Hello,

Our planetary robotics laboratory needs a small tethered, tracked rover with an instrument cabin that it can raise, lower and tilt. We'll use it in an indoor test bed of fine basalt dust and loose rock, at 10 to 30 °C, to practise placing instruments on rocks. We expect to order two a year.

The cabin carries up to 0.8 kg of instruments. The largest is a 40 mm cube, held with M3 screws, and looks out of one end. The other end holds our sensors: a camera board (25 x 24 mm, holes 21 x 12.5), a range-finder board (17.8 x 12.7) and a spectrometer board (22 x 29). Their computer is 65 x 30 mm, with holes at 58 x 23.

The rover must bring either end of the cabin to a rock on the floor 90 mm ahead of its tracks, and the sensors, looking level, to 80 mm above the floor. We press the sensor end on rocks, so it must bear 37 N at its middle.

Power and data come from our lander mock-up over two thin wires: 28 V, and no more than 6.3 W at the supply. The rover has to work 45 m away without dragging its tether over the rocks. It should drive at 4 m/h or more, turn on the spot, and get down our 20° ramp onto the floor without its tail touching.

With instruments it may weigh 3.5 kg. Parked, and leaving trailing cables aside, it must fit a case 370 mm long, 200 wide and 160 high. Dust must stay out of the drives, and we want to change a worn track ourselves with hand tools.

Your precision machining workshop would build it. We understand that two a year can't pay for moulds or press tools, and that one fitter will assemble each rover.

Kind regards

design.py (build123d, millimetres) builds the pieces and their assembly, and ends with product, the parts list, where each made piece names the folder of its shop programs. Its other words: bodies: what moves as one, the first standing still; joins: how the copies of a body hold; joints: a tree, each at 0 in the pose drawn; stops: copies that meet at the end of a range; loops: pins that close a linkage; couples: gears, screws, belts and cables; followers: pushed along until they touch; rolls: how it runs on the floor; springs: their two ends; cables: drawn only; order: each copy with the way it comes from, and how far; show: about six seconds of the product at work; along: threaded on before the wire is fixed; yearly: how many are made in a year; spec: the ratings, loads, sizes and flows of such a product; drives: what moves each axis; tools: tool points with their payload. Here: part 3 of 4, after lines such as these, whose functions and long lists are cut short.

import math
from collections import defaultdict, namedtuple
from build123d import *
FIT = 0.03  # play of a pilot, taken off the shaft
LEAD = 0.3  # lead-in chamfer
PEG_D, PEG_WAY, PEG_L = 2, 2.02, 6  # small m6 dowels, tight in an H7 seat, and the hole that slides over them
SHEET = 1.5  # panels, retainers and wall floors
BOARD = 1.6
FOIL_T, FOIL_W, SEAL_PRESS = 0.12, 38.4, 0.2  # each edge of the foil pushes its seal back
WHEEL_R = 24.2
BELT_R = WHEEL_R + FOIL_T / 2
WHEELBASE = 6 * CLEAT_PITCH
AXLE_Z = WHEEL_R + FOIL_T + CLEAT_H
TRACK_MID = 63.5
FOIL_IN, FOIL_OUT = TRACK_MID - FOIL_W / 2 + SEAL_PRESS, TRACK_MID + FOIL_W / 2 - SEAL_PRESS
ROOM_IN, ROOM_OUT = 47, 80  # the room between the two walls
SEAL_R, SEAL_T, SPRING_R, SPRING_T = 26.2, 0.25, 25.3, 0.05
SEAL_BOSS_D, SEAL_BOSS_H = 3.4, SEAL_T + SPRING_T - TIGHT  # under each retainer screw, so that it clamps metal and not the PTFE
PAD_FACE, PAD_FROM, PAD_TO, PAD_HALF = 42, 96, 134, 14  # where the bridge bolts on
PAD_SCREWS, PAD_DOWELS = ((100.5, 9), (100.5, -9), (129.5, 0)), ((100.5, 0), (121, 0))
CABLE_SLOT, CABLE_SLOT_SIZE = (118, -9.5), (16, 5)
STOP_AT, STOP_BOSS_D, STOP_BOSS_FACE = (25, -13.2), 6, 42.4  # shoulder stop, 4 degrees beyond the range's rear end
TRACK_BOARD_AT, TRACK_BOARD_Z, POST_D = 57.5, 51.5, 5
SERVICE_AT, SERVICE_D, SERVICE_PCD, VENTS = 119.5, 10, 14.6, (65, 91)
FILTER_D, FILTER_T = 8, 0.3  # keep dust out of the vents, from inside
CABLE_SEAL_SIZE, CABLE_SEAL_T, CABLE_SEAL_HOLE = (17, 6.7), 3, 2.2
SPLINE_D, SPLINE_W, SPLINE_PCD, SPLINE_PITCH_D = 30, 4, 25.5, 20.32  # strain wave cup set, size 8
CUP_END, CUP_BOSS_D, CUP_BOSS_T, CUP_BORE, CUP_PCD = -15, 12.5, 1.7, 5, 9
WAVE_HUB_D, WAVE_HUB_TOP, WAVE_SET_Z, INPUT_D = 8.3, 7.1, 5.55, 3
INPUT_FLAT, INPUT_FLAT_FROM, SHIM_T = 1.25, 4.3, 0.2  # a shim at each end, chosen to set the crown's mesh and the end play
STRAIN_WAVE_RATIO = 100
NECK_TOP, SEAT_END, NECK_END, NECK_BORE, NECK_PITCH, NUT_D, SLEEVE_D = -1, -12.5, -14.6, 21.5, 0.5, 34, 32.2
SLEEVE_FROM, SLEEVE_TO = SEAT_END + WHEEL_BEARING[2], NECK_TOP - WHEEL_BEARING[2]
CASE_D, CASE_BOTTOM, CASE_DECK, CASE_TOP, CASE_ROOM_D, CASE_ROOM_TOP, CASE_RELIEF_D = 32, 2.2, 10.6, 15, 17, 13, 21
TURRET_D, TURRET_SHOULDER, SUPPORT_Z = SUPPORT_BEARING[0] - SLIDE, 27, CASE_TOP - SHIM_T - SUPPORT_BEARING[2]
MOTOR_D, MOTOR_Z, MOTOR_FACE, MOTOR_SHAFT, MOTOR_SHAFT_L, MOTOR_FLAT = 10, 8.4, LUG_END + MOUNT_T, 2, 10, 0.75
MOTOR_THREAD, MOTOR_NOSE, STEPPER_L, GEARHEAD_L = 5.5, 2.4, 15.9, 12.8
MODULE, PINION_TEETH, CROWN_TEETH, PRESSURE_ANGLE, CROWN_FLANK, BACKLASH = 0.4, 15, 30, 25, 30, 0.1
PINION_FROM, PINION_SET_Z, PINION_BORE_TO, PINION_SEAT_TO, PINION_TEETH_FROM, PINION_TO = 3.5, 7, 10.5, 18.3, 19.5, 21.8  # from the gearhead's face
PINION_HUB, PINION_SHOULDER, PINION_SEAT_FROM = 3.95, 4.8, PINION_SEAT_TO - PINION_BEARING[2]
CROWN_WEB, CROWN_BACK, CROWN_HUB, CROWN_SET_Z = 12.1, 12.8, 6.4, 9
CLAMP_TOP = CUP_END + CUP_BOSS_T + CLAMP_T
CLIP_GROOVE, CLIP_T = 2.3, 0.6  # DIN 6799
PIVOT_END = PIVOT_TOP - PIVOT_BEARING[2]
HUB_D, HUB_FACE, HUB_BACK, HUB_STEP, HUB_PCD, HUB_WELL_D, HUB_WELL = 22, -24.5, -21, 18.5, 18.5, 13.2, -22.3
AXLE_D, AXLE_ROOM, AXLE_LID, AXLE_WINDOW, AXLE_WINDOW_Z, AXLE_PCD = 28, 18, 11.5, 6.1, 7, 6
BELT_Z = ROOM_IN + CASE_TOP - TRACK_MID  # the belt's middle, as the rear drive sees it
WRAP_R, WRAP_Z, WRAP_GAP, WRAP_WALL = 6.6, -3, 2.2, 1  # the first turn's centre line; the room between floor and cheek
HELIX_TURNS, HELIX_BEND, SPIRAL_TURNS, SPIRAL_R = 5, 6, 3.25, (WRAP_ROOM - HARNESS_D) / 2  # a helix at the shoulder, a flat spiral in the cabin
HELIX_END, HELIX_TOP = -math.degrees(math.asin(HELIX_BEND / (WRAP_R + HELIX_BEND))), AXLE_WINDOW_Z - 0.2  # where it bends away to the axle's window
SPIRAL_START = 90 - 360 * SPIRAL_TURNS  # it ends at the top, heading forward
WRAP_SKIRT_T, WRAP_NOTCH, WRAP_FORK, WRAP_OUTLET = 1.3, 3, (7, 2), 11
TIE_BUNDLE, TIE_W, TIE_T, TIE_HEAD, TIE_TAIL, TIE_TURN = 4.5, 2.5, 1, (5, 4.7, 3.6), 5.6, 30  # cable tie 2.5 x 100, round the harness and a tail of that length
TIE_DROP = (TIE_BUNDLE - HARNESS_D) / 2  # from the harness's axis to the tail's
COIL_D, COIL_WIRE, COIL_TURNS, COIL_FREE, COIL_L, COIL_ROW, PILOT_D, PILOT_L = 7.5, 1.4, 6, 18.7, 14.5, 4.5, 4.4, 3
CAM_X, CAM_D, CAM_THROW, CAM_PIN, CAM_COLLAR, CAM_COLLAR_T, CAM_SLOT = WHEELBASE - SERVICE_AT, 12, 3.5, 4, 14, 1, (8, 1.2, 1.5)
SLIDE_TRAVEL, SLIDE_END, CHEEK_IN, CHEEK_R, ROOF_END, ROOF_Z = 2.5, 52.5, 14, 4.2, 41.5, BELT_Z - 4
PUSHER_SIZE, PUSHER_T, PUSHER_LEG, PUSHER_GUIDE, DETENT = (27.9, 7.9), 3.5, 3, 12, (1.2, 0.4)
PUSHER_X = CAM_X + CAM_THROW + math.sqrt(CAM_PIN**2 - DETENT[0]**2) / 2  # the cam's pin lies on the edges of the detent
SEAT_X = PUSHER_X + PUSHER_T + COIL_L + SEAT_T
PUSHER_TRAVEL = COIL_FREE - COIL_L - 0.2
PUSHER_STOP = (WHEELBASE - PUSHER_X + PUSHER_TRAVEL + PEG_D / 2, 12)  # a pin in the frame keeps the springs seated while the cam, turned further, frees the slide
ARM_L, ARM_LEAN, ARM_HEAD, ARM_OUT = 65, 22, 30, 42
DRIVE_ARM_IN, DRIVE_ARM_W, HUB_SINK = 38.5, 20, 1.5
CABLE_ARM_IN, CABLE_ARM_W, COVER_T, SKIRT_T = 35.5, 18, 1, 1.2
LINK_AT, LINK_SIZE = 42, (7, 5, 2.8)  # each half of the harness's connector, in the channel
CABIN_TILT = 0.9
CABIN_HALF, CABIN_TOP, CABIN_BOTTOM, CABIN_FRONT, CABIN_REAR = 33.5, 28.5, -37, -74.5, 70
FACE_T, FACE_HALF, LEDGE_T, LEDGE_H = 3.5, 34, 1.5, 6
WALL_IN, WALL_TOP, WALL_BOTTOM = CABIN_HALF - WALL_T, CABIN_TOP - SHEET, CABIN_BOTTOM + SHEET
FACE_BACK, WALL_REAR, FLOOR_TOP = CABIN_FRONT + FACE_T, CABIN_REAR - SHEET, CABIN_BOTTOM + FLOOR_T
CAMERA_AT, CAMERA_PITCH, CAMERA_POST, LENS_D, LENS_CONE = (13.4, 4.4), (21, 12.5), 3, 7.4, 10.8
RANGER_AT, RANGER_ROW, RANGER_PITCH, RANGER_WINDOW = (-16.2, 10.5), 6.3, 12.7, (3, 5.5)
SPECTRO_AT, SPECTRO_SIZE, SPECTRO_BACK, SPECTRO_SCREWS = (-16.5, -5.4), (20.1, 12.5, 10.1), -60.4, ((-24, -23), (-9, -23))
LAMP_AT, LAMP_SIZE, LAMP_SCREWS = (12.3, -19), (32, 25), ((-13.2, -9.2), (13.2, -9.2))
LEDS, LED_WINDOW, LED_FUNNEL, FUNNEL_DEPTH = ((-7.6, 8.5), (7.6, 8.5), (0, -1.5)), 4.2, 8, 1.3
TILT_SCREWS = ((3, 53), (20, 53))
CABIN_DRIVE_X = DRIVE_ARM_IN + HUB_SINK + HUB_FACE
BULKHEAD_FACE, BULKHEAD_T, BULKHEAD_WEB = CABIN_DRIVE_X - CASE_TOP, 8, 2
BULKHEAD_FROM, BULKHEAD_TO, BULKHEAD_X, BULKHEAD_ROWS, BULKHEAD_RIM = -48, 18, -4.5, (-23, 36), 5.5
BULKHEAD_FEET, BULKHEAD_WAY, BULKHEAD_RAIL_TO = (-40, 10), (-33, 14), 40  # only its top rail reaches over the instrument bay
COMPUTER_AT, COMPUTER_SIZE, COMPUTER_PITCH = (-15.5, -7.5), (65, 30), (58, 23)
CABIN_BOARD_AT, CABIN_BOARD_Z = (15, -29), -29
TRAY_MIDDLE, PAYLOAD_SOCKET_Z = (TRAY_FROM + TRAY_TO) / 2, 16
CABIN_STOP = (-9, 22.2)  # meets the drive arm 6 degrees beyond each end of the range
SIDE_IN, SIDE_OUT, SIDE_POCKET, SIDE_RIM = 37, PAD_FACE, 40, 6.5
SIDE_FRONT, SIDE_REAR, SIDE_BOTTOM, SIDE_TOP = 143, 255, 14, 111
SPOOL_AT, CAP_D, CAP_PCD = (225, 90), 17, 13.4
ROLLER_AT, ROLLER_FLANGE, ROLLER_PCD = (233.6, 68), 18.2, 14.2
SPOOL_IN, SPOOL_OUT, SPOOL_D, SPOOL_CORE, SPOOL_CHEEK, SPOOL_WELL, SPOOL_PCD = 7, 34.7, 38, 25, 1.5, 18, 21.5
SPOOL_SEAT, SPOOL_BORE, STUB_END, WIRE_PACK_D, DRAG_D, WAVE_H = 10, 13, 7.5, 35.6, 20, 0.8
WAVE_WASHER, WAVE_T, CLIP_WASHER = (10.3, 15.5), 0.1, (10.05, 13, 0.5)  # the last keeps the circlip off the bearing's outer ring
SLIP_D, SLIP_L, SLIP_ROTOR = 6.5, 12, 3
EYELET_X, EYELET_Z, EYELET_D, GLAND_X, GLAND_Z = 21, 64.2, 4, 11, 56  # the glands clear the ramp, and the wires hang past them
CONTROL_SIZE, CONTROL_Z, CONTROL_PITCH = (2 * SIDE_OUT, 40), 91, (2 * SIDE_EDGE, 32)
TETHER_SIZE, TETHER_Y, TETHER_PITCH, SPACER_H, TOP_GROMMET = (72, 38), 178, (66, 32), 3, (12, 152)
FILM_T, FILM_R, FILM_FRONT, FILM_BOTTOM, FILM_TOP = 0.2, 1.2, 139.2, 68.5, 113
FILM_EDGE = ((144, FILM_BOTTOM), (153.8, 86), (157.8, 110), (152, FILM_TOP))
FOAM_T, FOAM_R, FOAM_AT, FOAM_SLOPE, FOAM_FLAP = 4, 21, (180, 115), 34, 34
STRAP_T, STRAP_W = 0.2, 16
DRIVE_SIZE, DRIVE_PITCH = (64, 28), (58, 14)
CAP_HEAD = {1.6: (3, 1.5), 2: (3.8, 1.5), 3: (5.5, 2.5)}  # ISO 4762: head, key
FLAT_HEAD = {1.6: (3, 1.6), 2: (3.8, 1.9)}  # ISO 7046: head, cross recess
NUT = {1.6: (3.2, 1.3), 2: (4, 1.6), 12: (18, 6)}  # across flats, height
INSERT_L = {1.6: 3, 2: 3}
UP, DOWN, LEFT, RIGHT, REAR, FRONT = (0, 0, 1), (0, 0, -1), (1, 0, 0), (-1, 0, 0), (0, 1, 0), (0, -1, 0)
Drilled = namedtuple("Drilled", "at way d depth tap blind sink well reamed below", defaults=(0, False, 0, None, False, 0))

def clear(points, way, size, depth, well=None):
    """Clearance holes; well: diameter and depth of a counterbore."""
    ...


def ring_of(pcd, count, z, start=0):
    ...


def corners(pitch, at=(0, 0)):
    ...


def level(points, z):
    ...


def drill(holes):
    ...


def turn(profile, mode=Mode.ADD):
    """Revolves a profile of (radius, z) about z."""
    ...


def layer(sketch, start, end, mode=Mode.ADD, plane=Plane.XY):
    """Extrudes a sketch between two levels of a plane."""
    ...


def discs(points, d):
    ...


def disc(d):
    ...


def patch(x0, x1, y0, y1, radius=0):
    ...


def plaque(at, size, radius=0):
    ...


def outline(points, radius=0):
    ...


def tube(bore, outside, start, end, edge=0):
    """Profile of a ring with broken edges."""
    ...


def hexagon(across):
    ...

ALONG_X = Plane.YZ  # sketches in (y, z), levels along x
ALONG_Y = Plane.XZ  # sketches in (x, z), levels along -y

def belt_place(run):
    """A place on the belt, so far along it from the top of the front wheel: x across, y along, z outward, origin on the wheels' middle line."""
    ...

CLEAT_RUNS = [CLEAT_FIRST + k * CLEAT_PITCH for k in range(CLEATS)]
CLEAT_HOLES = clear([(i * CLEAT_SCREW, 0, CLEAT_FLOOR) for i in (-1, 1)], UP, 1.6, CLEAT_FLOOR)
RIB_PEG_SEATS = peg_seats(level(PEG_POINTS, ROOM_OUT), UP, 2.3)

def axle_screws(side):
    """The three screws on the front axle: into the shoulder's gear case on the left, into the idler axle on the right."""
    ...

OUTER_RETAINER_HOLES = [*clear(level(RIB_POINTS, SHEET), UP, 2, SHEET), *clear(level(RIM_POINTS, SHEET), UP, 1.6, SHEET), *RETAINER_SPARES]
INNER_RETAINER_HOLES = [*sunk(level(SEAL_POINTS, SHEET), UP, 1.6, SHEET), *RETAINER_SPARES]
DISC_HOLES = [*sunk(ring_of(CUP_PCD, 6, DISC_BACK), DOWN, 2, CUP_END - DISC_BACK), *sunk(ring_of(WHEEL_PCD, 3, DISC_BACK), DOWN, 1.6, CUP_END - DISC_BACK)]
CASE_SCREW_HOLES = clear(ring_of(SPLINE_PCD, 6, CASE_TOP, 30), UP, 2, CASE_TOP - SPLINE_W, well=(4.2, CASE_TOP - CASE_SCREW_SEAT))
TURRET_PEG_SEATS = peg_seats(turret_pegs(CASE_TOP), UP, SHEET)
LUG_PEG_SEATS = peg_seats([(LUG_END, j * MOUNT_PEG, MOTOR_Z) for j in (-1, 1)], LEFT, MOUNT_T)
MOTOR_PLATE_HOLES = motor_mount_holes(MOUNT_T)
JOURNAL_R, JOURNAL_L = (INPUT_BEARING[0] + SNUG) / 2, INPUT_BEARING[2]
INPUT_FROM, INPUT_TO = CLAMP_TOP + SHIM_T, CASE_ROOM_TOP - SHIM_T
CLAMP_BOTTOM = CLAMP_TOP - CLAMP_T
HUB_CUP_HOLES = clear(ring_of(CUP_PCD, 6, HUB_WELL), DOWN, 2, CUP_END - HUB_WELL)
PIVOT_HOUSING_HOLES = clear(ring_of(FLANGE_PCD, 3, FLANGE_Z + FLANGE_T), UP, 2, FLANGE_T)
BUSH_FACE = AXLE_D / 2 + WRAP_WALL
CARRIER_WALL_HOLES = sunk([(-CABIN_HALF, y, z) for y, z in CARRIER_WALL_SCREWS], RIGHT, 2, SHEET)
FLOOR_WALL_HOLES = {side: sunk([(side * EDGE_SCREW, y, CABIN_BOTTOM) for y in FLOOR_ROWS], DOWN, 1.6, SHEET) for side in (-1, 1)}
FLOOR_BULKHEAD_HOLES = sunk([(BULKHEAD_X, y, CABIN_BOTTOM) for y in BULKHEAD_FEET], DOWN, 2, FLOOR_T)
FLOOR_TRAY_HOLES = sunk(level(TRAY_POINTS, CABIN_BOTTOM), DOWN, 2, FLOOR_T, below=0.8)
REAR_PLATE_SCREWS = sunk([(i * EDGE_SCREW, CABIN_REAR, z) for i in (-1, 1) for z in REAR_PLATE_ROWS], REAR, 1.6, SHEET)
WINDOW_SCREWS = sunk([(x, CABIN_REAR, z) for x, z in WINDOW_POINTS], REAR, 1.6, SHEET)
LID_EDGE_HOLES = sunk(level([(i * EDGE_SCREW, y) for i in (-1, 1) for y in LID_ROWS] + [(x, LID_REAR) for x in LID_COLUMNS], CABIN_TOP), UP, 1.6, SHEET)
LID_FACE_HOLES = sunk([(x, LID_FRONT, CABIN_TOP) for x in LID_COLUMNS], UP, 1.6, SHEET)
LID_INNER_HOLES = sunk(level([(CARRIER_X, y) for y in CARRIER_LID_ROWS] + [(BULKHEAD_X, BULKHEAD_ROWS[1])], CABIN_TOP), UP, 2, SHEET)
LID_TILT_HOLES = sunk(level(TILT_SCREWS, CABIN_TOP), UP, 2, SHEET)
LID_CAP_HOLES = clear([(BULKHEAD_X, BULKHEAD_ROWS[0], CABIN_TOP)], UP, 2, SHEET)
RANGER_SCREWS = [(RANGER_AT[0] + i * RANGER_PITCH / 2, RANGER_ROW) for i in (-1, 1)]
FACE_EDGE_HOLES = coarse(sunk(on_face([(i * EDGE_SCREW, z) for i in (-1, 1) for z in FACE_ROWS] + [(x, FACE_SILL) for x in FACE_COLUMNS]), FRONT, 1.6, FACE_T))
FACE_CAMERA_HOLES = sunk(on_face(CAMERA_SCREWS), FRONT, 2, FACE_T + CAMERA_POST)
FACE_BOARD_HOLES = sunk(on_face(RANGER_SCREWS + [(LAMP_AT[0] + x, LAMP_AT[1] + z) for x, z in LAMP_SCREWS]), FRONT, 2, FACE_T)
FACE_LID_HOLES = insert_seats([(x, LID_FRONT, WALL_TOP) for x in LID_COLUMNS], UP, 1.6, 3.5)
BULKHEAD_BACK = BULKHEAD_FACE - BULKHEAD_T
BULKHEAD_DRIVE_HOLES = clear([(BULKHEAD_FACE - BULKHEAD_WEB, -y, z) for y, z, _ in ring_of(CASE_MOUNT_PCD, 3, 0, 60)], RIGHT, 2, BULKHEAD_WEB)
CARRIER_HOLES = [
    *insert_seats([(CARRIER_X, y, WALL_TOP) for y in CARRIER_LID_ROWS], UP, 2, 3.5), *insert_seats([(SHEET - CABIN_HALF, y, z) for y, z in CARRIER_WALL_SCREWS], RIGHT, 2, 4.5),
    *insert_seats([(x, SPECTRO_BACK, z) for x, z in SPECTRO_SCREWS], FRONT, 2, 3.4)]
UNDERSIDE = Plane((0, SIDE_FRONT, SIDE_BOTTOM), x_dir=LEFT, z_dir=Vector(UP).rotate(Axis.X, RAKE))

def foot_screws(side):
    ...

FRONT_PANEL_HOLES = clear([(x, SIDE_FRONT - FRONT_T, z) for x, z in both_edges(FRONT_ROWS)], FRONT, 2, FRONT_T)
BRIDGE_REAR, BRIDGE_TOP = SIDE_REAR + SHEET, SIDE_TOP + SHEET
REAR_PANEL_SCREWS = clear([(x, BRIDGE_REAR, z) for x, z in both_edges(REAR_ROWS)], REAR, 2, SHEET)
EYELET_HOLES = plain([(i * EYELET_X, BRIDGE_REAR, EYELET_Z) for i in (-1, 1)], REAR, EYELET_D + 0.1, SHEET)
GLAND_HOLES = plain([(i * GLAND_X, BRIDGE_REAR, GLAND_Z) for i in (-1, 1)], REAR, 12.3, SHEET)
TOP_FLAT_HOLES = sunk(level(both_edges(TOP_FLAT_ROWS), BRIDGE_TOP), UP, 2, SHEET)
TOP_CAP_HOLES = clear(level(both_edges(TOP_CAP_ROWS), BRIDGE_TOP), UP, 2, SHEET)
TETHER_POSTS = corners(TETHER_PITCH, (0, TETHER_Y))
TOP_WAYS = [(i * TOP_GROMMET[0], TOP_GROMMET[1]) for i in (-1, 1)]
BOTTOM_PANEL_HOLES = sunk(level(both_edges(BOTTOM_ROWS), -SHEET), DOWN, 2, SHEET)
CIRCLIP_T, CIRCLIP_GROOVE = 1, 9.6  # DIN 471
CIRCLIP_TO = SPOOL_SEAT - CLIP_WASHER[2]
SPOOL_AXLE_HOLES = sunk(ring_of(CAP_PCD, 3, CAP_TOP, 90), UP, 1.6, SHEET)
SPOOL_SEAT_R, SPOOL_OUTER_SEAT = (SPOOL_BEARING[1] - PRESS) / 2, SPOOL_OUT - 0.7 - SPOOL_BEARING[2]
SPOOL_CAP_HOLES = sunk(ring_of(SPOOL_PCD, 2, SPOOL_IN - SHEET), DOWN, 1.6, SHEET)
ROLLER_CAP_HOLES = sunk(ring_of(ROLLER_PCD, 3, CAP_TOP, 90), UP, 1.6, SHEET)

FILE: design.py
def make_shielding_film():
    """Wrapped round the control board."""
    back = max(y for y, _ in FILM_EDGE)
    with BuildPart() as film:
        layer(patch(-SIDE_OUT - FILM_T, SIDE_OUT + FILM_T, FILM_FRONT - FILM_T, back + 5, FILM_R + FILM_T), FILM_BOTTOM, FILM_TOP)
        layer(patch(-SIDE_OUT, SIDE_OUT, FILM_FRONT, back + 10, FILM_R), FILM_BOTTOM, FILM_TOP, Mode.SUBTRACT)
        layer(outline([(FILM_FRONT - 1, FILM_BOTTOM), *FILM_EDGE, (FILM_FRONT - 1, FILM_TOP)]), -SIDE_OUT - 1, SIDE_OUT + 1, Mode.INTERSECT, ALONG_X)
    return film.part

def arch(inside, thickness):
    """Section of the foam or the strap: a leg on the top panel, a bow, and a flap that falls forward."""
    (y, z), slope = FOAM_AT, math.radians(FOAM_SLOPE)
    with BuildSketch() as section:
        with BuildLine():
            ends = []
            for r in (inside, inside + thickness):
                bow = CenterArc((y, z), r, 0, 90 + FOAM_SLOPE)
                leg = Line(bow @ 0, (y + r, BRIDGE_TOP))
                flap = Line(bow @ 1, bow @ 1 - Vector(math.cos(slope), math.sin(slope)) * FOAM_FLAP)
                ends.append((leg @ 1, flap @ 1))
            for a, b in zip(*ends):
                Line(a, b)
        make_face()
    return section.sketch


def make_foam_cover():
    with BuildPart() as foam:
        layer(arch(FOAM_R, FOAM_T), -SIDE_OUT, SIDE_OUT, plane=ALONG_X)
    return foam.part


def make_strap():
    with BuildPart() as strap:
        layer(arch(FOAM_R + FOAM_T, STRAP_T), -STRAP_W / 2, STRAP_W / 2, plane=ALONG_X)
    return strap.part


# ======== Circuit boards
def board_holes(points):
    return clear(level(points, BOARD), UP, 2, BOARD)


def bare_board(size, points):
    with BuildPart() as board:
        layer(plaque((0, 0), size), 0, BOARD)
        drill(board_holes(points))
    return board.part


def make_drive_board():
    return bare_board(DRIVE_SIZE, corners(DRIVE_PITCH))


def make_control_board():
    return bare_board(CONTROL_SIZE, corners(CONTROL_PITCH))


def make_tether_board():
    return bare_board(TETHER_SIZE, corners(TETHER_PITCH))


def make_lamp_board():
    return bare_board(LAMP_SIZE, LAMP_SCREWS)


# ======== Bought parts
def make_cap_screw(size, length):
    head, key = CAP_HEAD[size]
    with BuildPart() as screw:
        turn([(0, -length), (size / 2, -length), (size / 2, 0), (head / 2, 0), (head / 2, size), (0, size)])
        layer(hexagon(key), size * 0.45, size, Mode.SUBTRACT)
    return screw.part


def make_flat_screw(size, length):
    head, recess = FLAT_HEAD[size]
    with BuildPart() as screw:
        turn([(0, -length), (size / 2, -length), (size / 2, -0.1 - (head - size) / 2), (head / 2, -0.1), (head / 2, 0), (0, 0)])
        for arm in ((recess, size / 5), (size / 5, recess)):
            layer(plaque((0, 0), arm), -size * 0.3, 0, Mode.SUBTRACT)
    return screw.part


def make_set_screw(size, length):
    with BuildPart() as screw:
        layer(disc(size), -length, 0)
        layer(hexagon(0.45 * size), -0.39 * length, 0, Mode.SUBTRACT)
    return screw.part


def make_nut(size):
    across, height = NUT[size]
    with BuildPart() as nut:
        layer(hexagon(across), 0, height)
        layer(disc(size), 0, height, Mode.SUBTRACT)
    return nut.part


def make_insert(size):
    return make_ring(size, size + 1, -INSERT_L[size], 0)


def make_dowel(d, length):
    with BuildPart() as pin:
        turn([(0, 0), (0.4 * d, 0), (d / 2, d / 10), (d / 2, length - d / 10), (0.4 * d, length), (0, length)])
    return pin.part


def races(bore, outside):
    """Outside of the inner ring, inside of the outer ring, and their broken edge."""
    return bore + 0.32 * (outside - bore), outside - 0.28 * (outside - bore), min(0.15, (outside - bore) / 50)


def make_inner_ring(bore, outside, width):
    inner, _, edge = races(bore, outside)
    with BuildPart() as ring:
        turn(tube(bore, inner, 0, width, edge))
    return ring.part


def make_outer_ring(bore, outside, width):  # balls or rollers, cage and shields are drawn as one web
    inner, outer, edge = races(bore, outside)
    with BuildPart() as ring:
        turn(tube(outer, outside, 0, width, edge))
        turn(tube(inner + 2 * FIT, outer + 2 * edge, 0.15 * width, 0.85 * width))
    return ring.part


def make_circular_spline():  # the fine teeth are drawn as smooth faces
    with BuildPart() as ring:
        turn(tube(1.002 * SPLINE_PITCH_D, SPLINE_D, 0, SPLINE_W, LEAD))
        drill(clear(ring_of(SPLINE_PCD, 6, SPLINE_W, 30), UP, 2, SPLINE_W))
    return ring.part


def make_flexspline():  # drawn round and smooth
    r, t, boss = 0.4965 * SPLINE_PITCH_D, 0.25, CUP_BOSS_D / 2
    with BuildPart() as cup:
        turn([(CUP_BORE / 2, CUP_END), (boss, CUP_END), (boss, CUP_END + t / 2), (r - 4 * t, CUP_END + t / 2), (r - t / 2, CUP_END + 4 * t), (r - t / 2, -t), (r, 0), (r, SPLINE_W),
              (r - 1.5 * t, SPLINE_W), (r - 1.5 * t, CUP_END + 4.5 * t), (r - 4.5 * t, CUP_END + 1.5 * t), (boss, CUP_END + 1.5 * t), (boss, CLAMP_BOTTOM), (CUP_BORE / 2, CLAMP_BOTTOM)])
        drill(clear(ring_of(CUP_PCD, 6, CLAMP_BOTTOM), UP, 2, CUP_BOSS_T))
    return cup.part


WAVE_SET_HOLES = [Drilled((x * WAVE_HUB_D / 2, y * WAVE_HUB_D / 2, WAVE_SET_Z), (x, y, 0), 2, WAVE_HUB_D / 2 - 1) for x, y in ((1, 0), (0, -1))]


def make_wave_generator():  # drawn round, without the balls of its thin bearing
    race = 0.41 * SPLINE_PITCH_D
    with BuildPart() as plug:
        turn(tube(INPUT_D, 0.95 * SPLINE_PITCH_D, 0, SPLINE_W - 0.3))
        turn(tube(2 * race - 1.1, 2 * race + 1.1, SPLINE_W / 2, SPLINE_W), Mode.SUBTRACT)
        turn(tube(INPUT_D, WAVE_HUB_D, 0, WAVE_HUB_TOP))
        drill(WAVE_SET_HOLES)
    return plug.part


def make_shaft_clip():
    with BuildPart() as clip:
        turn(tube(CLIP_GROOVE, 6, 0, CLIP_T))
        layer(outline([(0, 0.95), (3.1, 1.4), (3.1, -1.4), (0, -0.95)]), 0, CLIP_T, Mode.SUBTRACT)
    return clip.part


def make_gearmotor():
    """Stepper and two-stage planetary gearhead; the shaft points along +z from the front face, out of the M5.5 x 0.5 nose."""
    r, head, length, bore = (MOTOR_D - FIT) / 2, GEARHEAD_L, GEARHEAD_L + STEPPER_L, MOTOR_SHAFT / 2 + 0.03
    with BuildPart() as case:
        turn([(0, -length), (r - 0.5, -length), (r, 0.5 - length), (r, -head - 0.3), (r - 0.3, -head), (r, 0.3 - head), (r, -LEAD), (r - LEAD, 0),
              (MOTOR_THREAD / 2, 0), (MOTOR_THREAD / 2, MOTOR_NOSE), (bore, MOTOR_NOSE), (bore, -3.1), (0, -3.1)])
    return case.part


def make_gearmotor_shaft():
    with BuildPart() as shaft:
        layer(disc(MOTOR_SHAFT - 0.01), -3, MOTOR_SHAFT_L)
        layer(patch(MOTOR_FLAT, MOTOR_SHAFT, -MOTOR_SHAFT, MOTOR_SHAFT), 4.5, MOTOR_SHAFT_L, Mode.SUBTRACT)
    return shaft.part


def make_ring(bore, outside, start, end):
    with BuildPart() as ring:
        turn(tube(bore, outside, start, end))
    return ring.part


def make_pad(d, thickness):
    with BuildPart() as pad:
        layer(disc(d), 0, thickness)
    return pad.part


def make_connector_half():
    """Its mating face lies at x = 0. Pins and key are left out"""
    length, width, height = LINK_SIZE
    with BuildPart() as half:
        layer(plaque((0, height / 2), (width, height), 0.5), 0, length, plane=ALONG_X)
    return half.part


def make_cable_tie():
    """Closed round y, with its end cut flush. The ratchet is left out"""
    r, (length, width, height) = TIE_BUNDLE / 2, TIE_HEAD
    with BuildPart() as tie:
        layer(disc(TIE_BUNDLE + 2 * TIE_T) + patch(-r - TIE_T, 0, -r - TIE_T, 0), -TIE_W / 2, TIE_W / 2, plane=ALONG_Y)
        layer(disc(TIE_BUNDLE) + patch(-r, 0, -r, 0), -TIE_W / 2, TIE_W / 2, Mode.SUBTRACT, ALONG_Y)
        layer(plaque((-r - TIE_T / 2, 0), (length, width), TIE_T), -r - height, -r)
    return tie.part


def make_slip_ring_body():
    with BuildPart() as body:
        layer(disc(SLIP_D - 0.05), STUB_END, STUB_END + SLIP_L)
        layer(disc(SLIP_ROTOR + 0.1), STUB_END, STUB_END + SLIP_L - 2, Mode.SUBTRACT)
    return body.part


def make_slip_ring_rotor():
    with BuildPart() as rotor:
        layer(disc(SLIP_ROTOR), SPOOL_IN - SHEET - 0.5, STUB_END + SLIP_L - 2.1)
    return rotor.part


def make_wave_washer():
    wave, turns = (WAVE_H - WAVE_T) / 2, [math.radians(10 * k) for k in range(36)]
    rims = [Edge.make_spline([(r * math.cos(a), r * math.sin(a), wave + wave * math.cos(3 * a)) for a in turns], periodic=True) for r in (WAVE_WASHER[0] / 2, WAVE_WASHER[1] / 2)]
    with BuildPart() as washer:
        extrude(Face.make_surface_from_curves(*rims), amount=WAVE_T, dir=UP)
    return washer.part


def make_circlip():
    inner, lug, width, gap = CIRCLIP_GROOVE / 2, 3.3, 1.8, 2.4
    with BuildPart() as ring:
        with BuildSketch() as flat:
            with Locations((0, 0.2 * width)):
                Circle(inner + 0.8 * width)
            with Locations((0, -0.6 * inner)):
                Rectangle(gap + 6, inner + lug, align=(Align.CENTER, Align.MAX))
            Circle(inner + lug, mode=Mode.INTERSECT)
            Circle(inner, mode=Mode.SUBTRACT)
            Rectangle(gap, inner + 2 * lug, align=(Align.CENTER, Align.MAX), mode=Mode.SUBTRACT)
            with Locations((-2.7, -6), (2.7, -6)):
                Circle(0.75, mode=Mode.SUBTRACT)
        extrude(amount=CIRCLIP_T)
    return ring.part


def make_eyelet():
    with BuildPart() as eyelet:
        turn([(1, 0.5), (1.6, 1.2), (3, 1.2), (3, 0), (EYELET_D / 2, 0), (EYELET_D / 2, -3), (1.5, -3), (1, -2.3)])
    return eyelet.part


def make_gland():  # M12 x 1.5
    with BuildPart() as gland:
        turn([(2.3, -8), (6, -8), (6, 7), (8.3, 7), (8.3, 16), (6, 22), (2.3, 22)])
        layer(hexagon(15) - disc(5), 0, 3.5)
        layer(hexagon(15) - disc(5), 5.5, 14)
    return gland.part


def make_grommet():  # for an 8 mm hole in 1.5 sheet
    with BuildPart() as grommet:
        turn([(2.5, -1.5 - SHEET), (5.5, -1.5 - SHEET), (5.5, -SHEET), (4, -SHEET), (4, 0), (5.5, 0), (5.5, 1.5), (2.5, 1.5)])
    return grommet.part


def module_board(size, centre, points):
    """The board of a bought module, with its mounting holes."""
    layer(plaque(centre, size, 1), 0, BOARD)
    drill(board_holes(points))


def make_camera():
    with BuildPart() as camera:
        module_board((25, 24), (0, 2.6), corners(CAMERA_PITCH, (0, CAMERA_PITCH[1] / 2)))
        layer(plaque((0, 0), (8.5, 8.5)), BOARD, BOARD + CAMERA_POST - 0.1)
        layer(disc(LENS_D - 0.4), BOARD, BOARD + CAMERA_POST + FACE_T - 1)
        layer(disc(2), BOARD + CAMERA_POST + FACE_T - 1.5, BOARD + CAMERA_POST + FACE_T, Mode.SUBTRACT)
        layer(plaque((0, -6.5), (20, 5)), -2.5, 0)
    return camera.part


def make_range_sensor():
    with BuildPart() as sensor:
        module_board((17.8, 12.7), (0, -0.4), [(x - RANGER_AT[0], z - RANGER_AT[1]) for x, z in RANGER_SCREWS])
        layer(plaque((0, 0), (2.5, 4.9)), BOARD, BOARD + 1.6)
    return sensor.part


SPECTRO_POINTS = [(x - SPECTRO_AT[0], z - SPECTRO_AT[1]) for x, z in SPECTRO_SCREWS]


def make_spectrometer():
    top = SPECTRO_BACK - CABIN_FRONT - 0.2
    with BuildPart() as sensor:
        module_board((22, 29), (0, -7.1), SPECTRO_POINTS)
        layer(plaque((0, 0), (14, 9)), BOARD, top - SPECTRO_SIZE[2])
        layer(plaque((0, 0), SPECTRO_SIZE, 1.5), top - SPECTRO_SIZE[2], top)
        fillet(sensor.faces().sort_by(Axis.Z)[-1].edges(), 0.7)
        layer(disc(3.2), top - 3, top, Mode.SUBTRACT)
    return sensor.part


def make_computer():
    with BuildPart() as computer:
        module_board(COMPUTER_SIZE, (0, 0), corners(COMPUTER_PITCH))
        for at, size, height in (((-5, 0), (15, 15), 1.2), ((12, 0), (12, 12), 1.5), ((-20, -12), (11, 6), 3.3), ((9, -12.5), (8, 5), 2.6), ((21, -12.5), (8, 5), 2.6), ((-26, 2), (11, 11), 1.3), ((30.5, 0), (4, 16), 1.2)):
            layer(plaque(at, size), BOARD, BOARD + height)
    return computer.part


TILT_POSTS, TILT_POST_H = [(x - (TILT_SCREWS[0][0] + TILT_SCREWS[1][0]) / 2, 0) for x, _ in TILT_SCREWS], 4.5


def make_tilt_sensor():
    with BuildPart() as sensor:
        layer(plaque((0, 0), (23, 14), 1), -TILT_POST_H - BOARD, -TILT_POST_H)
        layer(plaque((0, 0), (5, 4)), -TILT_POST_H, 1.2 - TILT_POST_H)
        layer(discs(TILT_POSTS, 4.5), -TILT_POST_H, 0)
        layer(discs(TILT_POSTS, 2), -TILT_POST_H - BOARD, 0, Mode.SUBTRACT)
    return sensor.part


def make_led():
    with BuildPart() as led:
        layer(plaque((0, 0), (3.45, 3.45)), 0, 0.8)
        with Locations((0, 0, 0.8)):
            Sphere(1.4, arc_size1=0, align=(Align.CENTER, Align.CENTER, Align.MIN))
    return led.part


# ======== Where everything goes, and in which order
def frame_at(origin, x, z):
    return Location(Plane(origin, x_dir=x, z_dir=z))


SIDES = {1: "left", -1: "right"}
WORLD, OVER = Location(), Rot(180, 0, 0)
TRACK = {side: frame_at((0, 0, AXLE_Z), REAR, (side, 0, 0)) for side in SIDES}
REAR_AXLE = {side: TRACK[side] * frame_at((WHEELBASE, 0, ROOM_IN + CASE_TOP), RIGHT, DOWN) for side in SIDES}
FRONT_AXLE = {side: TRACK[side] * Pos(0, 0, ROOM_OUT - CASE_TOP) for side in SIDES}
ARM = {side: TRACK[side] * Rot(0, 0, side * (90 - ARM_LEAN)) for side in SIDES}
CABIN = Location((0, ARM_L * math.sin(math.radians(ARM_LEAN)), AXLE_Z + ARM_L * math.cos(math.radians(ARM_LEAN))), (CABIN_TILT, 0, 0))
CABIN_PIVOT_X = CABLE_ARM_IN + HUB_SINK + HUB_FACE
CABIN_DRIVE, CABIN_PIVOT = CABIN * frame_at((CABIN_DRIVE_X, 0, 0), FRONT, RIGHT), CABIN * frame_at((-CABIN_PIVOT_X, 0, 0), REAR, LEFT)
SHOULDER_WRAP, CABIN_WRAP = FRONT_AXLE[-1] * Rot(0, 0, HELIX_END - 360 * HELIX_TURNS), CABIN_PIVOT * Rot(0, 0, SPIRAL_START)
SPOOL = {side: frame_at((0, *SPOOL_AT), (0, side, 0), (side, 0, 0)) for side in SIDES}
ROLLER = {side: frame_at((0, *ROLLER_AT), (0, side, 0), (side, 0, 0)) for side in SIDES}
TRACK_BOARD = {side: TRACK[side] * Pos(TRACK_BOARD_AT, 0, TRACK_BOARD_Z) for side in SIDES}
CABIN_BOARD = CABIN * frame_at((*CABIN_BOARD_AT, CABIN_BOARD_Z), REAR, UP)
COMPUTER = CABIN * frame_at((BULKHEAD_BACK, *COMPUTER_AT), FRONT, RIGHT)
CONTROL_BOARD, TETHER_BOARD = frame_at((0, SIDE_FRONT - BOARD, CONTROL_Z), RIGHT, REAR), Pos(0, TETHER_Y, BRIDGE_TOP + SPACER_H)
TILT = CABIN * Pos((TILT_SCREWS[0][0] + TILT_SCREWS[1][0]) / 2, TILT_SCREWS[0][1], WALL_TOP)


def behind_face(at, y):
    """The place of a board whose parts look forward, with its front at y."""
    return CABIN * frame_at((at[0], y + BOARD, at[1]), LEFT, FRONT)


CAMERA, RANGER = behind_face(CAMERA_AT, FACE_BACK + CAMERA_POST), behind_face(RANGER_AT, FACE_BACK)
LAMP, SPECTROMETER = behind_face(LAMP_AT, FACE_BACK), behind_face(SPECTRO_AT, SPECTRO_BACK - BOARD)

PLACES, BODIES = defaultdict(list), defaultdict(list, frame=[])
JOINS, JOINTS, COUPLES, DRIVES, FOLLOWERS, SPRINGS, STOPS, BELTS = [], [], [], [], [], [], [], {}


def point(frame, at=(0, 0, 0)):
    return [round(v, 4) for v in (frame * Pos(*at)).position]


def heading(frame, way):
    return [round(v, 6) for v in ((frame * Pos(*way)).position - frame.position).normalized()]


def fit(piece, place, body="frame"):
    """Gives a piece one more copy, and returns the copy's name."""
    PLACES[piece].append(place)
    BODIES[body].append(f"{piece}-{len(PLACES[piece])}")
    return BODIES[body][-1]


def copies(piece, shape):
    return [place * shape for place in PLACES[piece]]


def put(names, frame=None, way=UP, travel=45):
    names = [names] if isinstance(names, str) else list(names)
    return {"put": names, "from": heading(frame, way), "travel": travel} if frame else {"put": names}


def built(group, steps, frame=None, way=UP, travel=60):
    """A sub-assembly that is built aside, and the step that brings it in."""
    return [{"group": group, "steps": steps}, put("@" + group, frame, way, travel)]


def screws(kind, size, length, frame, holes, body="frame"):
    """A screw in each hole, and one step for each way from which they are driven. Screws, set screws and ring nuts are set with low-strength thread locker."""
    ways = defaultdict(list)
    for hole in holes:
        seat = Location(Plane(hole.at, z_dir=hole.way)) * Pos(0, 0, -(hole.well[1] if hole.well else hole.below))
        ways[hole.way].append(fit(f"{kind} screw M{size}x{length}", frame * seat, body))
    return [put(names, frame, way, length + 6) for way, names in ways.items()]


def set_screw(size, length, frame, axis_at, way, shaft_r, body):
    """A set screw whose tip bears on a shaft."""
    return put(fit(f"Set screw M{size}x{length}", frame * Location(Plane(axis_at, z_dir=way)) * Pos(0, 0, shaft_r + length), body), frame, way, length + 8)


def nuts(frame, points, z, body="frame"):
    return put([fit("Nut M2", frame * Pos(p[0], p[1], z - NUT[2][1]), body) for p in points], frame, DOWN, 10)


def pegs(frame, seats, piece, body="frame"):
    """Small dowels, pressed into their seats in a piece."""
    pins = [fit("Dowel 2x6", frame * Location(Plane(seat.at, z_dir=seat.way)) * Pos(0, 0, -seat.below), body) for seat in seats]
    JOINS.extend([pin, piece, "press"] for pin in pins)
    return put(pins, frame, seats[0].way, 10)


def bearing(kind, place, inner_body, outer_body, shaft=None, seat=None):
    """Both rings of a bearing, pressed on a shaft or into a seat where these are named; otherwise they slide in, between shoulders."""
    inner, outer = fit(f"{kind} bearing inner ring", place, inner_body), fit(f"{kind} bearing outer ring", place, outer_body)
    JOINS.extend([ring, other, "press"] for ring, other in ((inner, shaft), (outer, seat)) if other)
    return [inner, outer]


def hinge(name, on, frame, axis=None, **more):
    JOINTS.append({"name": name, "type": "hinge", "on": on, "moves": name, "at": point(frame), "axis": axis or list(LEFT), **more})


def wheel_steps(name, frame):
    """A wheel with its two bearings pressed in. They slide on a neck, where the nut clamps them."""
    wheel = BELTS[name] = fit("Wheel", frame, name)
    hinge(name, "frame", frame)
    return [*built(name + " on its bearings", [
        put(wheel), put(bearing("Wheel", frame * Pos(0, 0, SLEEVE_TO), "frame", name, seat=wheel), frame), put(fit("Neck sleeve", frame), frame, DOWN),
        put(bearing("Wheel", frame * Pos(0, 0, SEAT_END), "frame", name, seat=wheel), frame, DOWN)], frame, DOWN), put(fit("Neck nut", frame), frame, DOWN)]


def support_steps(beside, frame):
    """A support wheel, slid on a turret; the wall keeps it there through a shim."""
    name = beside + " support"
    wheel = BELTS[name] = fit("Support wheel", frame, name)
    hinge(name, "frame", frame * Pos(0, 0, SUPPORT_Z))
    return [*built(name + " on its bearing", [put(wheel), put(bearing("Support", frame * Pos(0, 0, SUPPORT_Z), "frame", name, seat=wheel), frame, DOWN)], frame),
            put(fit("Support shim", frame * Pos(0, 0, CASE_TOP - SHIM_T)), frame)]


def pivot_steps(frame, hub, fixed, moving):
    """The hub with its bearing bonded on slides into a nose, where the ring with the seal clamps it."""
    rings, clamp, seal = bearing("Pivot", frame * Pos(0, 0, PIVOT_END), moving, fixed), fit("Bearing ring", frame, fixed), fit("Pivot seal", frame, fixed)
    JOINS.extend([[rings[0], hub, "glue"], [seal, clamp, "press"]])
    return [*built(hub + " in its bearing", [put(hub), put(rings, frame)], frame, DOWN), *built(clamp + " with its seal", [put(clamp), put(seal, frame)], frame, DOWN)]


def angle_sensor(frame, seat, hub, fixed, moving):
    stator, rotor = fit("Angle sensor stator", frame, fixed), fit("Angle sensor rotor", frame, moving)
    JOINS.extend([[stator, seat, "glue"], [rotor, hub, "glue"]])
    return [stator, rotor]


def cable_tie(frame, at, tail, body="frame"):
    """Clamps a wrap's fixed end on a tail; at: on the harness's axis."""
    tie = fit("Cable tie", frame * Pos(*at) * frame_at((0, 0, -TIE_DROP), UP, FRONT) * Rot(0, -TIE_TURN, 0), body)
    JOINS.append([tie, tail, "tie"])
    return {"put": [tie], "in_place": "tied"}


def drive_steps(joint, frame, output, fixed, moving, gearhead, rating, idler=None):
    """One drive module. output: the place of its flexspline; fixed, moving: the bodies of its housing and of its output."""
    on_track, fast, slow = moving.endswith("wheel"), joint + " input", joint + " pinion"
    steps = [put(fit("Drive housing" if on_track else "Joint housing", frame, fixed))]
    if on_track:
        steps += [*wheel_steps(moving, frame), put(fit("Wheel disc", frame, moving), frame, DOWN), *screws("Flat", 1.6, 6, frame, DISC_HOLES[6:], moving)]
        cup_screws = screws("Flat", 2, 8, frame, DISC_HOLES[:6], moving)
    else:
        steps += [*(wheel_steps(idler, frame) if idler else []), *pivot_steps(frame, fit("Output hub", output, moving), fixed, moving)]
        cup_screws = screws("Cap", 2, 12, output, HUB_CUP_HOLES, moving)
    cup, clamp, case = fit("Flexspline", output, moving), fit("Clamp ring", output, moving), fit("Gear case", frame, fixed)
    shaft, wave, crown, clip = fit("Input shaft", frame, fast), fit("Wave generator", frame, fast), fit("Crown gear", frame, fast), fit("Shaft clip", frame * Pos(0, 0, -CLIP_T), fast)
    JOINS.append([clip, shaft, "snap"])
    steps += [put(cup, frame), put(clamp, frame), *cup_screws, put(fit("Circular spline", frame, fixed), frame)]
    steps += built(fast, [
        put(shaft), put(clip, frame, RIGHT, 10), put(wave, frame), *[set_screw(2, 3, frame, (0, 0, WAVE_SET_Z), hole.way, INPUT_FLAT, fast) for hole in WAVE_SET_HOLES],
        put(crown, frame), set_screw(1.6, 2, frame, (0, 0, CROWN_SET_Z), LEFT, INPUT_FLAT, fast),
        put(fit("Shim", frame * Pos(0, 0, CLAMP_TOP), fast), frame, DOWN), put(bearing("Input", frame * Pos(0, 0, CLAMP_TOP - JOURNAL_L), fast, moving, shaft), frame, DOWN),
        put(fit("Shim", frame * Pos(0, 0, INPUT_TO), fast), frame), put(bearing("Input", frame * Pos(0, 0, CASE_ROOM_TOP), fast, fixed, shaft), frame)], frame)
    steps += built(joint + " gear case", [put(case), pegs(frame, LUG_PEG_SEATS, case, fixed), *([] if on_track else [pegs(frame, TURRET_PEG_SEATS, case, fixed)])], frame)
    steps += screws("Cap", 2, 12, frame, CASE_SCREW_HOLES, fixed)
    seat = frame * frame_at((MOTOR_FACE, 0, MOTOR_Z), UP, RIGHT)
    motor, rotor, pinion = fit(f"Gearmotor {gearhead}", seat, fixed), fit(f"Gearmotor {gearhead} shaft", seat, slow), fit("Pinion", seat, slow)
    steps += built(slow, [
        put(fit("Drive slide" if on_track else "Motor plate", frame, fixed)), put([motor, rotor], seat, DOWN),
        *built(slow + " in its bearing", [put(pinion), put(bearing("Pinion", seat * Pos(0, 0, PINION_SEAT_FROM), slow, fixed, pinion), seat, DOWN)], seat),
        set_screw(1.6, 2, seat, (0, 0, PINION_SET_Z), LEFT, MOTOR_FLAT, slow)], frame, LEFT)
    steps += screws("Cap", 2, 6, frame, MOTOR_PLATE_HOLES[:2], fixed)
    if on_track or idler:
        steps += support_steps(idler or moving, frame)
    hinge(fast, fixed, frame * Pos(0, 0, CASE_ROOM_TOP), heading(frame, UP))
    hinge(slow, fixed, seat * Pos(0, 0, PINION_SEAT_FROM), heading(frame, LEFT))
    sense = round(heading(frame, UP)[0]) * (-1 if fixed == "frame" else 1)
    COUPLES.append({"follows": fast, "drive": joint, "ratio": sense * STRAIN_WAVE_RATIO, "between": [wave, cup], "unit": True})
    COUPLES.append({"follows": slow, "drive": fast, "ratio": -CROWN_TEETH / PINION_TEETH, "between": [pinion, crown]})
    DRIVES.append({"joint": joint, "by": [motor, rotor], **rating, "brake": False})
    return steps


# The stepper gives 1.2 mN m running and 1.5 at stall. 16 x 2 x 100 at 30% gives 1.1 and 1.4 N m; a track's seals take up to 0.17 of that.
# 36 x 2 x 100 at 30% gives 2.6 and 3.2 N m, of which the strain wave gear carries 2.4 for good.
# Warm and run in, at 44%, the shoulder stalls at 4.75 N m, inside the gear's repeated peak of 4.8.
LIGHT_DRIVE, SHOULDER_DRIVE, SHOULDER_STALL = {"rated": 1.1, "peak": 1.4, "speed": 3}, {"rated": 2.4, "peak": 3.2, "speed": 2}, 4.75


def tensioner_steps(name, frame, stop):
    """They go in with the cam turned back and the springs almost free, and are drawn as they stand once the track is shut and the cam turned."""
    axle, forward, turning, sliding = frame * Pos(CAM_X, 0, 0), frame * frame_at((PUSHER_X, 0, BELT_Z), REAR, LEFT), f"{name} cam", f"{name} pusher"
    cam, pusher, coils = fit("Tension cam", axle, turning), fit("Spring pusher", forward, sliding), []
    for place in (forward * Pos(i * COIL_ROW, 0, PUSHER_T) for i in (-1, 1)):
        coils.append(fit("Tension spring", place))
        SPRINGS.append({"copy": coils[-1], "from": [sliding, point(place)], "to": ["frame", point(place, (0, 0, COIL_L))]})
    hinge(turning, "frame", axle * Pos(0, 0, ROOF_Z), holds_by=[cam, pusher])
    JOINTS.append({"name": sliding, "type": "slide", "on": "frame", "moves": sliding, "at": point(forward), "axis": heading(forward, UP), "range": [-PUSHER_TRAVEL, DETENT[1]]})
    STOPS.append({"joint": sliding, "at": -PUSHER_TRAVEL, "between": [pusher, stop]})
    FOLLOWERS.append({"joint": sliding, "between": [pusher, cam], "toward": -1})
    return [put(cam, frame, DOWN), put(pusher, forward), put(coils, forward), put(fit("Spring seat", frame * frame_at((SEAT_X, 0, BELT_Z), REAR, RIGHT)), forward)]


def idler_axle_steps():
    """The arbor goes in with its helix on, ahead of the sensor. Once the hub is in, the pigtail draws the arbor's spigot home in the hub's bore."""
    frame = FRONT_AXLE[-1]
    axle, hub = fit("Idler axle", frame), fit("Hollow hub", ARM[-1] * Location((0, 0, ROOM_OUT - CASE_TOP), (0, 0, 45)), "cable arm")
    bush, core = fit("Cable bush", frame), fit("Shoulder arbor", SHOULDER_WRAP, "cable arm")
    JOINS.extend([[bush, axle, "glue"], [core, hub, "glue"]])
    return [
        put(axle), put(bush, frame, LEFT, 15), put(core, frame, DOWN), put(angle_sensor(frame, axle, hub, "frame", "cable arm"), frame, DOWN),
        cable_tie(frame, (BUSH_FACE + TIE_TAIL / 2, 0, AXLE_WINDOW_Z), bush), *wheel_steps("right idler", frame),
        *pivot_steps(frame, hub, "frame", "cable arm"), *support_steps("right idler", frame)]


def belt_steps(side):
    """The belt is screwed together on the bench, where a socket reaches every nut. With the drive drawn 2.5 forward it has 5 mm of slack,
    and needs 3.7 to be opened over the wheels until its nuts drop into their grooves. It is changed the same way."""
    middle, name = Pos(side * TRACK_MID, 0, AXLE_Z), SIDES[side]
    foil = fit("Track foil", middle)
    steps = [put(foil)]
    for run in CLEAT_RUNS:
        place = middle * belt_place(run) * Pos(0, 0, WHEEL_R + FOIL_T)
        on_wheel = run % (WHEELBASE + math.pi * BELT_R) > WHEELBASE
        inside = [fit("Nut M1.6", place * Pos(hole.at[0], 0, -FOIL_T - NUT[1.6][1] - 0.02 * on_wheel)) for hole in CLEAT_HOLES]
        steps += [put(fit("Cleat", place), place, UP, 10), *screws("Cap", 1.6, 4, place, CLEAT_HOLES), put(inside, place, DOWN, 10)]
    for follower, driver in (("idler", "wheel"), ("idler support", "wheel"), ("wheel support", "idler")):
        COUPLES.append({"follows": f"{name} {follower}", "drive": f"{name} {driver}", "between": [BELTS[f"{name} {follower}"], BELTS[f"{name} {driver}"]], "belt": foil})
    return [{"group": f"{name} belt", "steps": steps}, {"put": [f"@{name} belt"], "in_place": "opened"}]

def seal_steps(face, retainer_piece):
    """Seal, spring and retainer on a wall's rim; face: z outward from the rim."""
    return [put(fit(piece, face * Pos(0, 0, z)), face) for piece, z in (("Edge seal", 0), ("Seal spring", SEAL_BOSS_H - SPRING_T), (retainer_piece, SEAL_BOSS_H))]


def bridge_side_steps(side):
    """A side plate with its spool. The wave washer presses the drag disc on the spool, for 0.3 N of pull on the wire."""
    frame, name = SPOOL[side], f"{SIDES[side]} spool"
    plate, axle, spool = fit(f"{SIDES[side].title()} bridge side", WORLD), fit("Spool axle", frame), fit("Spool", frame, name)
    drag, pack, cap, clip = fit("Drag disc", frame), fit("Tether wire", frame, name), fit("Spool cap", frame, name), fit("Circlip", frame * Pos(0, 0, CIRCLIP_TO - CIRCLIP_T))
    body, rotor = fit("Slip ring body", frame), fit("Slip ring rotor", frame, name)
    JOINS.extend([[pack, spool, "linked"], [clip, axle, "snap"], [body, axle, "glue"], [rotor, cap, "glue"]])
    hinge(name, "frame", frame * Pos(0, 0, SPOOL_OUT), holds_by=[drag, spool])
    return [
        put(plate), put(axle, frame), *screws("Flat", 1.6, 5, frame, SPOOL_AXLE_HOLES), put([body, rotor], frame, DOWN),
        put(fit("Wave washer", frame * Pos(0, 0, SIDE_IN - WAVE_H)), frame, DOWN), put(drag, frame, DOWN),
        *built(name + " with its wire", [
            put(spool), {"put": [pack], "in_place": "wound"}, put(bearing("Spool", frame * Pos(0, 0, SPOOL_SEAT), "frame", name, seat=spool), frame, DOWN),
            put(bearing("Spool", frame * Pos(0, 0, SPOOL_OUTER_SEAT), "frame", name, seat=spool), frame)], frame, DOWN),
        put(fit("Clip washer", frame * Pos(0, 0, CIRCLIP_TO)), frame, DOWN), put(clip, frame, DOWN), put(cap, frame, DOWN), *screws("Flat", 1.6, 5, frame, SPOOL_CAP_HOLES, name)]


def roller_steps():
    """The roller goes in through a side plate with its bearings on, and comes out the same way."""
    roller = fit("Guide roller", ROLLER[1], "roller")
    steps = built("guide roller", [put(roller), *[put(bearing("Roller", place * Pos(0, 0, SIDE_IN), "roller", "frame", shaft=roller), place) for place in ROLLER.values()]], WORLD, LEFT, 100)
    for place in ROLLER.values():
        steps += [put(fit("Roller cap", place), place), *screws("Flat", 1.6, 5, place, ROLLER_CAP_HOLES)]
    return steps


def track_steps(side):
    """A whole track unit, with its side of the bridge."""
    track, name = TRACK[side], SIDES[side]
    frame, wall = fit("Track frame", track), fit(f"{name.title()} outer wall", track)
    rails = [fit("Belt rail", track * Pos(0, 0, z)) for z in (FOIL_IN, FOIL_OUT - SHEET)]
    stop = fit("Dowel 3x8", track * Pos(*STOP_AT, ROOM_IN - 8 if side > 0 else STOP_BOSS_FACE))  # on the right it only plugs its hole
    dowels = [fit("Dowel 3x8", track * Pos(*at, PAD_FACE - 4)) for at in PAD_DOWELS]
    rest = fit("Dowel 2x6", track * Pos(*PUSHER_STOP, ROOM_IN - PEG_L / 2))
    filters = [fit("Dust filter 8", track * Pos(x, 0, ROOM_OUT - FILTER_T)) for x in VENTS]
    cable_seal = fit("Cable seal", track * Pos(*CABLE_SLOT, (PAD_FACE + ROOM_IN - CABLE_SEAL_T) / 2))
    JOINS.extend([*[[pin, frame, "press"] for pin in (stop, rest, *dowels)], [cable_seal, frame, "glue"], *[[pad, wall, "glue"] for pad in filters]])
    inner, outer, on_ring = track * Pos(0, 0, FOIL_IN) * OVER, track * Pos(0, 0, FOIL_OUT), Pos(0, 0, SEAL_BOSS_H)
    front = drive_steps("shoulder", FRONT_AXLE[1], ARM[1] * Pos(0, 0, ROOM_OUT - CASE_TOP), "frame", "drive arm", 36, SHOULDER_DRIVE, "left idler") if side > 0 else idler_axle_steps()
    rear = [*drive_steps(f"{name} wheel", REAR_AXLE[side], REAR_AXLE[side], "frame", f"{name} wheel", 16, LIGHT_DRIVE), *tensioner_steps(name, REAR_AXLE[side], rest)]
    return [
        put(frame), put([stop, *dowels, cable_seal], track, DOWN, 15), put(rest, track, UP, 10), pegs(track, RIB_PEG_SEATS, frame),
        put(fit("Drive board", TRACK_BOARD[side]), track), *screws("Cap", 2, 5, TRACK_BOARD[side], board_holes(corners(DRIVE_PITCH))),
        *built(f"{name} front axle", front, track), *built(f"{name} track drive", rear, track), *belt_steps(side),
        put(rails[0], inner), *seal_steps(inner, "Inner retainer"), *screws("Flat", 1.6, 4, inner * on_ring, INNER_RETAINER_HOLES[:18]),
        *built(f"{name} outer wall", [put(wall), put(filters, track, DOWN, 10), put(rails[1], track)], track), *screws("Flat", 2, 5, track, axle_screws(side)), *seal_steps(outer, "Outer retainer"),
        *screws("Cap", 2, 8, outer * on_ring, OUTER_RETAINER_HOLES[:8]), *screws("Cap", 1.6, 4, outer * on_ring, OUTER_RETAINER_HOLES[8:18]),
        *built(f"{name} bridge side", bridge_side_steps(side), track, DOWN), *screws("Cap", 3, 6, WORLD, foot_screws(side))]


def cabin_steps():
    def own(piece, place=CABIN):
        return fit(piece, place, "cabin")

    def fix(kind, size, length, holes, frame=CABIN):
        return screws(kind, size, length, frame, holes, "cabin")

    def with_inserts(piece, size, holes):
        """A printed piece, and the brass inserts that are glued into it."""
        printed, ways = own(piece), defaultdict(list)
        for hole in holes:
            ways[hole.way].append(own(f"Insert M{size}", CABIN * Location(Plane(hole.at, z_dir=hole.way))))
            JOINS.append([ways[hole.way][-1], printed, "glue"])
        return [put(printed), *[put(names, CABIN, way, 8) for way, names in ways.items()]]

    left, stop, lamp = own("Left cabin wall"), own("Dowel 3x12", CABIN * frame_at((WALL_IN, *CABIN_STOP), REAR, LEFT)), own("Lamp board", LAMP)
    bulkhead, grommet = own("Bulkhead"), own("Grommet", CABIN * frame_at((BULKHEAD_FACE, *BULKHEAD_WAY), REAR, LEFT))
    socket = own("Connector socket", CABIN * frame_at((BULKHEAD_FACE - BULKHEAD_WEB, BULKHEAD_TO, PAYLOAD_SOCKET_Z), FRONT, RIGHT))
    leds = [own("LED", LAMP * Pos(x, y, BOARD)) for x, y in LEDS]
    JOINS.extend([[stop, left, "press"], [grommet, bulkhead, "snap"], [socket, bulkhead, "glue"], *[[led, lamp, "solder"] for led in leds]])
    housing, hub = own("Pivot housing", CABIN_PIVOT), fit("Hollow hub", ARM[-1] * frame_at((ARM_L, 0, CABIN_PIVOT_X), (1, 1, 0), DOWN), "cable arm")
    pivot = [put(housing), *pivot_steps(CABIN_PIVOT, hub, "cabin", "cable arm"), put(angle_sensor(CABIN_PIVOT, housing, hub, "cabin", "cable arm"), CABIN_PIVOT)]
    cup, core = own("Wrap cup", CABIN_PIVOT), fit("Cabin arbor", CABIN_WRAP, "cable arm")
    JOINS.extend([[cup, housing, "glue"], [core, hub, "glue"]])
    wrap = [put(cup, CABIN_PIVOT), put(core, CABIN_PIVOT), cable_tie(CABIN_PIVOT, (-WRAP_OUTLET - TIE_TAIL / 2, SPIRAL_R, WRAP_Z), cup, "cabin")]
    right = [
        put(own("Right cabin wall")), *built("cabin pivot", pivot, CABIN, LEFT), *fix("Cap", 2, 5, PIVOT_HOUSING_HOLES, CABIN_PIVOT),
        *built("sensor carrier", with_inserts("Sensor carrier", 2, CARRIER_HOLES), CABIN, LEFT), *fix("Flat", 2, 6, CARRIER_WALL_HOLES), put(own("Spectrometer", SPECTROMETER), CABIN, FRONT), *fix("Cap", 2, 5, board_holes(SPECTRO_POINTS), SPECTROMETER)]
    face = [
        *with_inserts("Sensor face", 1.6, FACE_LID_HOLES), put(own("Camera", CAMERA), CABIN, REAR), put(own("Range sensor", RANGER), CABIN, REAR), *built("lamp", [put(lamp), put(leds, LAMP)], CABIN, REAR),
        *fix("Flat", 2, 10, FACE_CAMERA_HOLES), *fix("Flat", 2, 8, FACE_BOARD_HOLES), nuts(CAMERA, corners(CAMERA_PITCH, (0, CAMERA_PITCH[1] / 2)), 0, "cabin"),
        nuts(RANGER, [(x - RANGER_AT[0], z - RANGER_AT[1]) for x, z in RANGER_SCREWS], 0, "cabin"), nuts(LAMP, LAMP_SCREWS, 0, "cabin")]
    drive = drive_steps("pitch", CABIN_DRIVE, ARM[1] * frame_at((ARM_L, 0, CABIN_DRIVE_X), LEFT, DOWN), "cabin", "drive arm", 16, LIGHT_DRIVE)
    return [
        put(own("Cabin floor")), put(own("Drive board", CABIN_BOARD), CABIN), *fix("Cap", 2, 5, board_holes(corners(DRIVE_PITCH)), CABIN_BOARD),
        put(bulkhead, CABIN, UP, 70), put(grommet, CABIN, LEFT), put(socket, CABIN, RIGHT), *fix("Flat", 2, 8, FLOOR_BULKHEAD_HOLES),
        *built("cabin drive", drive, CABIN, LEFT), *fix("Cap", 2, 6, BULKHEAD_DRIVE_HOLES), put(own("Computer", COMPUTER), CABIN, RIGHT), *fix("Cap", 2, 5, board_holes(corners(COMPUTER_PITCH)), COMPUTER),
        *built("left cabin wall", [put(left), put(stop, CABIN, LEFT)], CABIN, LEFT), *fix("Flat", 1.6, 4, FLOOR_WALL_HOLES[1]),
        *built("right cabin wall", right + wrap, CABIN, RIGHT), *fix("Flat", 1.6, 4, FLOOR_WALL_HOLES[-1]),
        put(own("Instrument tray"), CABIN, REAR, 55), *fix("Flat", 2, 6, FLOOR_TRAY_HOLES),
        *built("rear plate", [put(own("Cabin rear plate")), put(own("Window blank"), CABIN, FRONT), *fix("Flat", 1.6, 4, WINDOW_SCREWS)], CABIN, REAR), *fix("Flat", 1.6, 4, REAR_PLATE_SCREWS),
        *built("sensor face", face, CABIN, FRONT), *fix("Flat", 1.6, 6, FACE_EDGE_HOLES),
        *built("lid", [put(own("Cabin lid")), put(own("Tilt sensor", TILT), CABIN, DOWN), *fix("Flat", 2, 5, LID_TILT_HOLES)], CABIN),
        *fix("Flat", 1.6, 4, LID_EDGE_HOLES), *fix("Flat", 1.6, 5, LID_FACE_HOLES), *fix("Flat", 2, 5, LID_INNER_HOLES), *fix("Cap", 2, 5, LID_CAP_HOLES)]


def bridge_steps():
    """The panels that tie the two halves together, and what they carry."""
    rear, top, front, film, foam, strap = (fit(piece, WORLD) for piece in ("Rear panel", "Top panel", "Front panel", "Shielding film", "Foam cover", "Strap"))
    eyelets = [fit("Eyelet", frame_at(hole.at, LEFT, REAR)) for hole in EYELET_HOLES]
    glands = [frame_at(hole.at, LEFT, REAR) for hole in GLAND_HOLES]
    grommets = [fit("Grommet", Pos(*at, BRIDGE_TOP)) for at in TOP_WAYS]
    JOINS.extend([*[[eyelet, rear, "glue"] for eyelet in eyelets], *[[grommet, top, "snap"] for grommet in grommets], [foam, top, "glue"], [strap, foam, "glue"]])
    JOINS.extend([film, f"{name.title()} bridge side-1", "glue"] for name in SIDES.values())
    return [
        put(front, WORLD, FRONT, 20), *screws("Cap", 2, 5, WORLD, FRONT_PANEL_HOLES),
        put(fit("Control board", CONTROL_BOARD), WORLD, FRONT, 20), *screws("Cap", 2, 5, CONTROL_BOARD, clear(level(corners(CONTROL_PITCH), 0), DOWN, 2, BOARD)),
        put(fit("Bottom panel", UNDERSIDE.location), UNDERSIDE.location, DOWN), *screws("Flat", 2, 5, UNDERSIDE.location, BOTTOM_PANEL_HOLES),
        *built("rear panel", [put(rear), put(eyelets, WORLD, REAR), put([fit("Cable gland", place) for place in glands], WORLD, REAR),
                              put([fit("Nut M12", place * Pos(0, 0, -SHEET - NUT[12][1])) for place in glands], WORLD, FRONT)], WORLD, REAR),
        *screws("Cap", 2, 5, WORLD, REAR_PANEL_SCREWS),
        *built("top panel", [put(top), put(grommets, WORLD), put([fit("Spacer", Pos(*at, BRIDGE_TOP)) for at in TETHER_POSTS], WORLD), put(fit("Tether board", TETHER_BOARD), WORLD),
                             *screws("Cap", 2, 8, TETHER_BOARD, board_holes(corners(TETHER_PITCH))), nuts(WORLD, TETHER_POSTS, SIDE_TOP)], WORLD),
        *screws("Flat", 2, 5, WORLD, TOP_FLAT_HOLES), *screws("Cap", 2, 5, WORLD, TOP_CAP_HOLES),
        put(film, WORLD, FRONT, 25), put(foam, WORLD), put(strap, WORLD)]
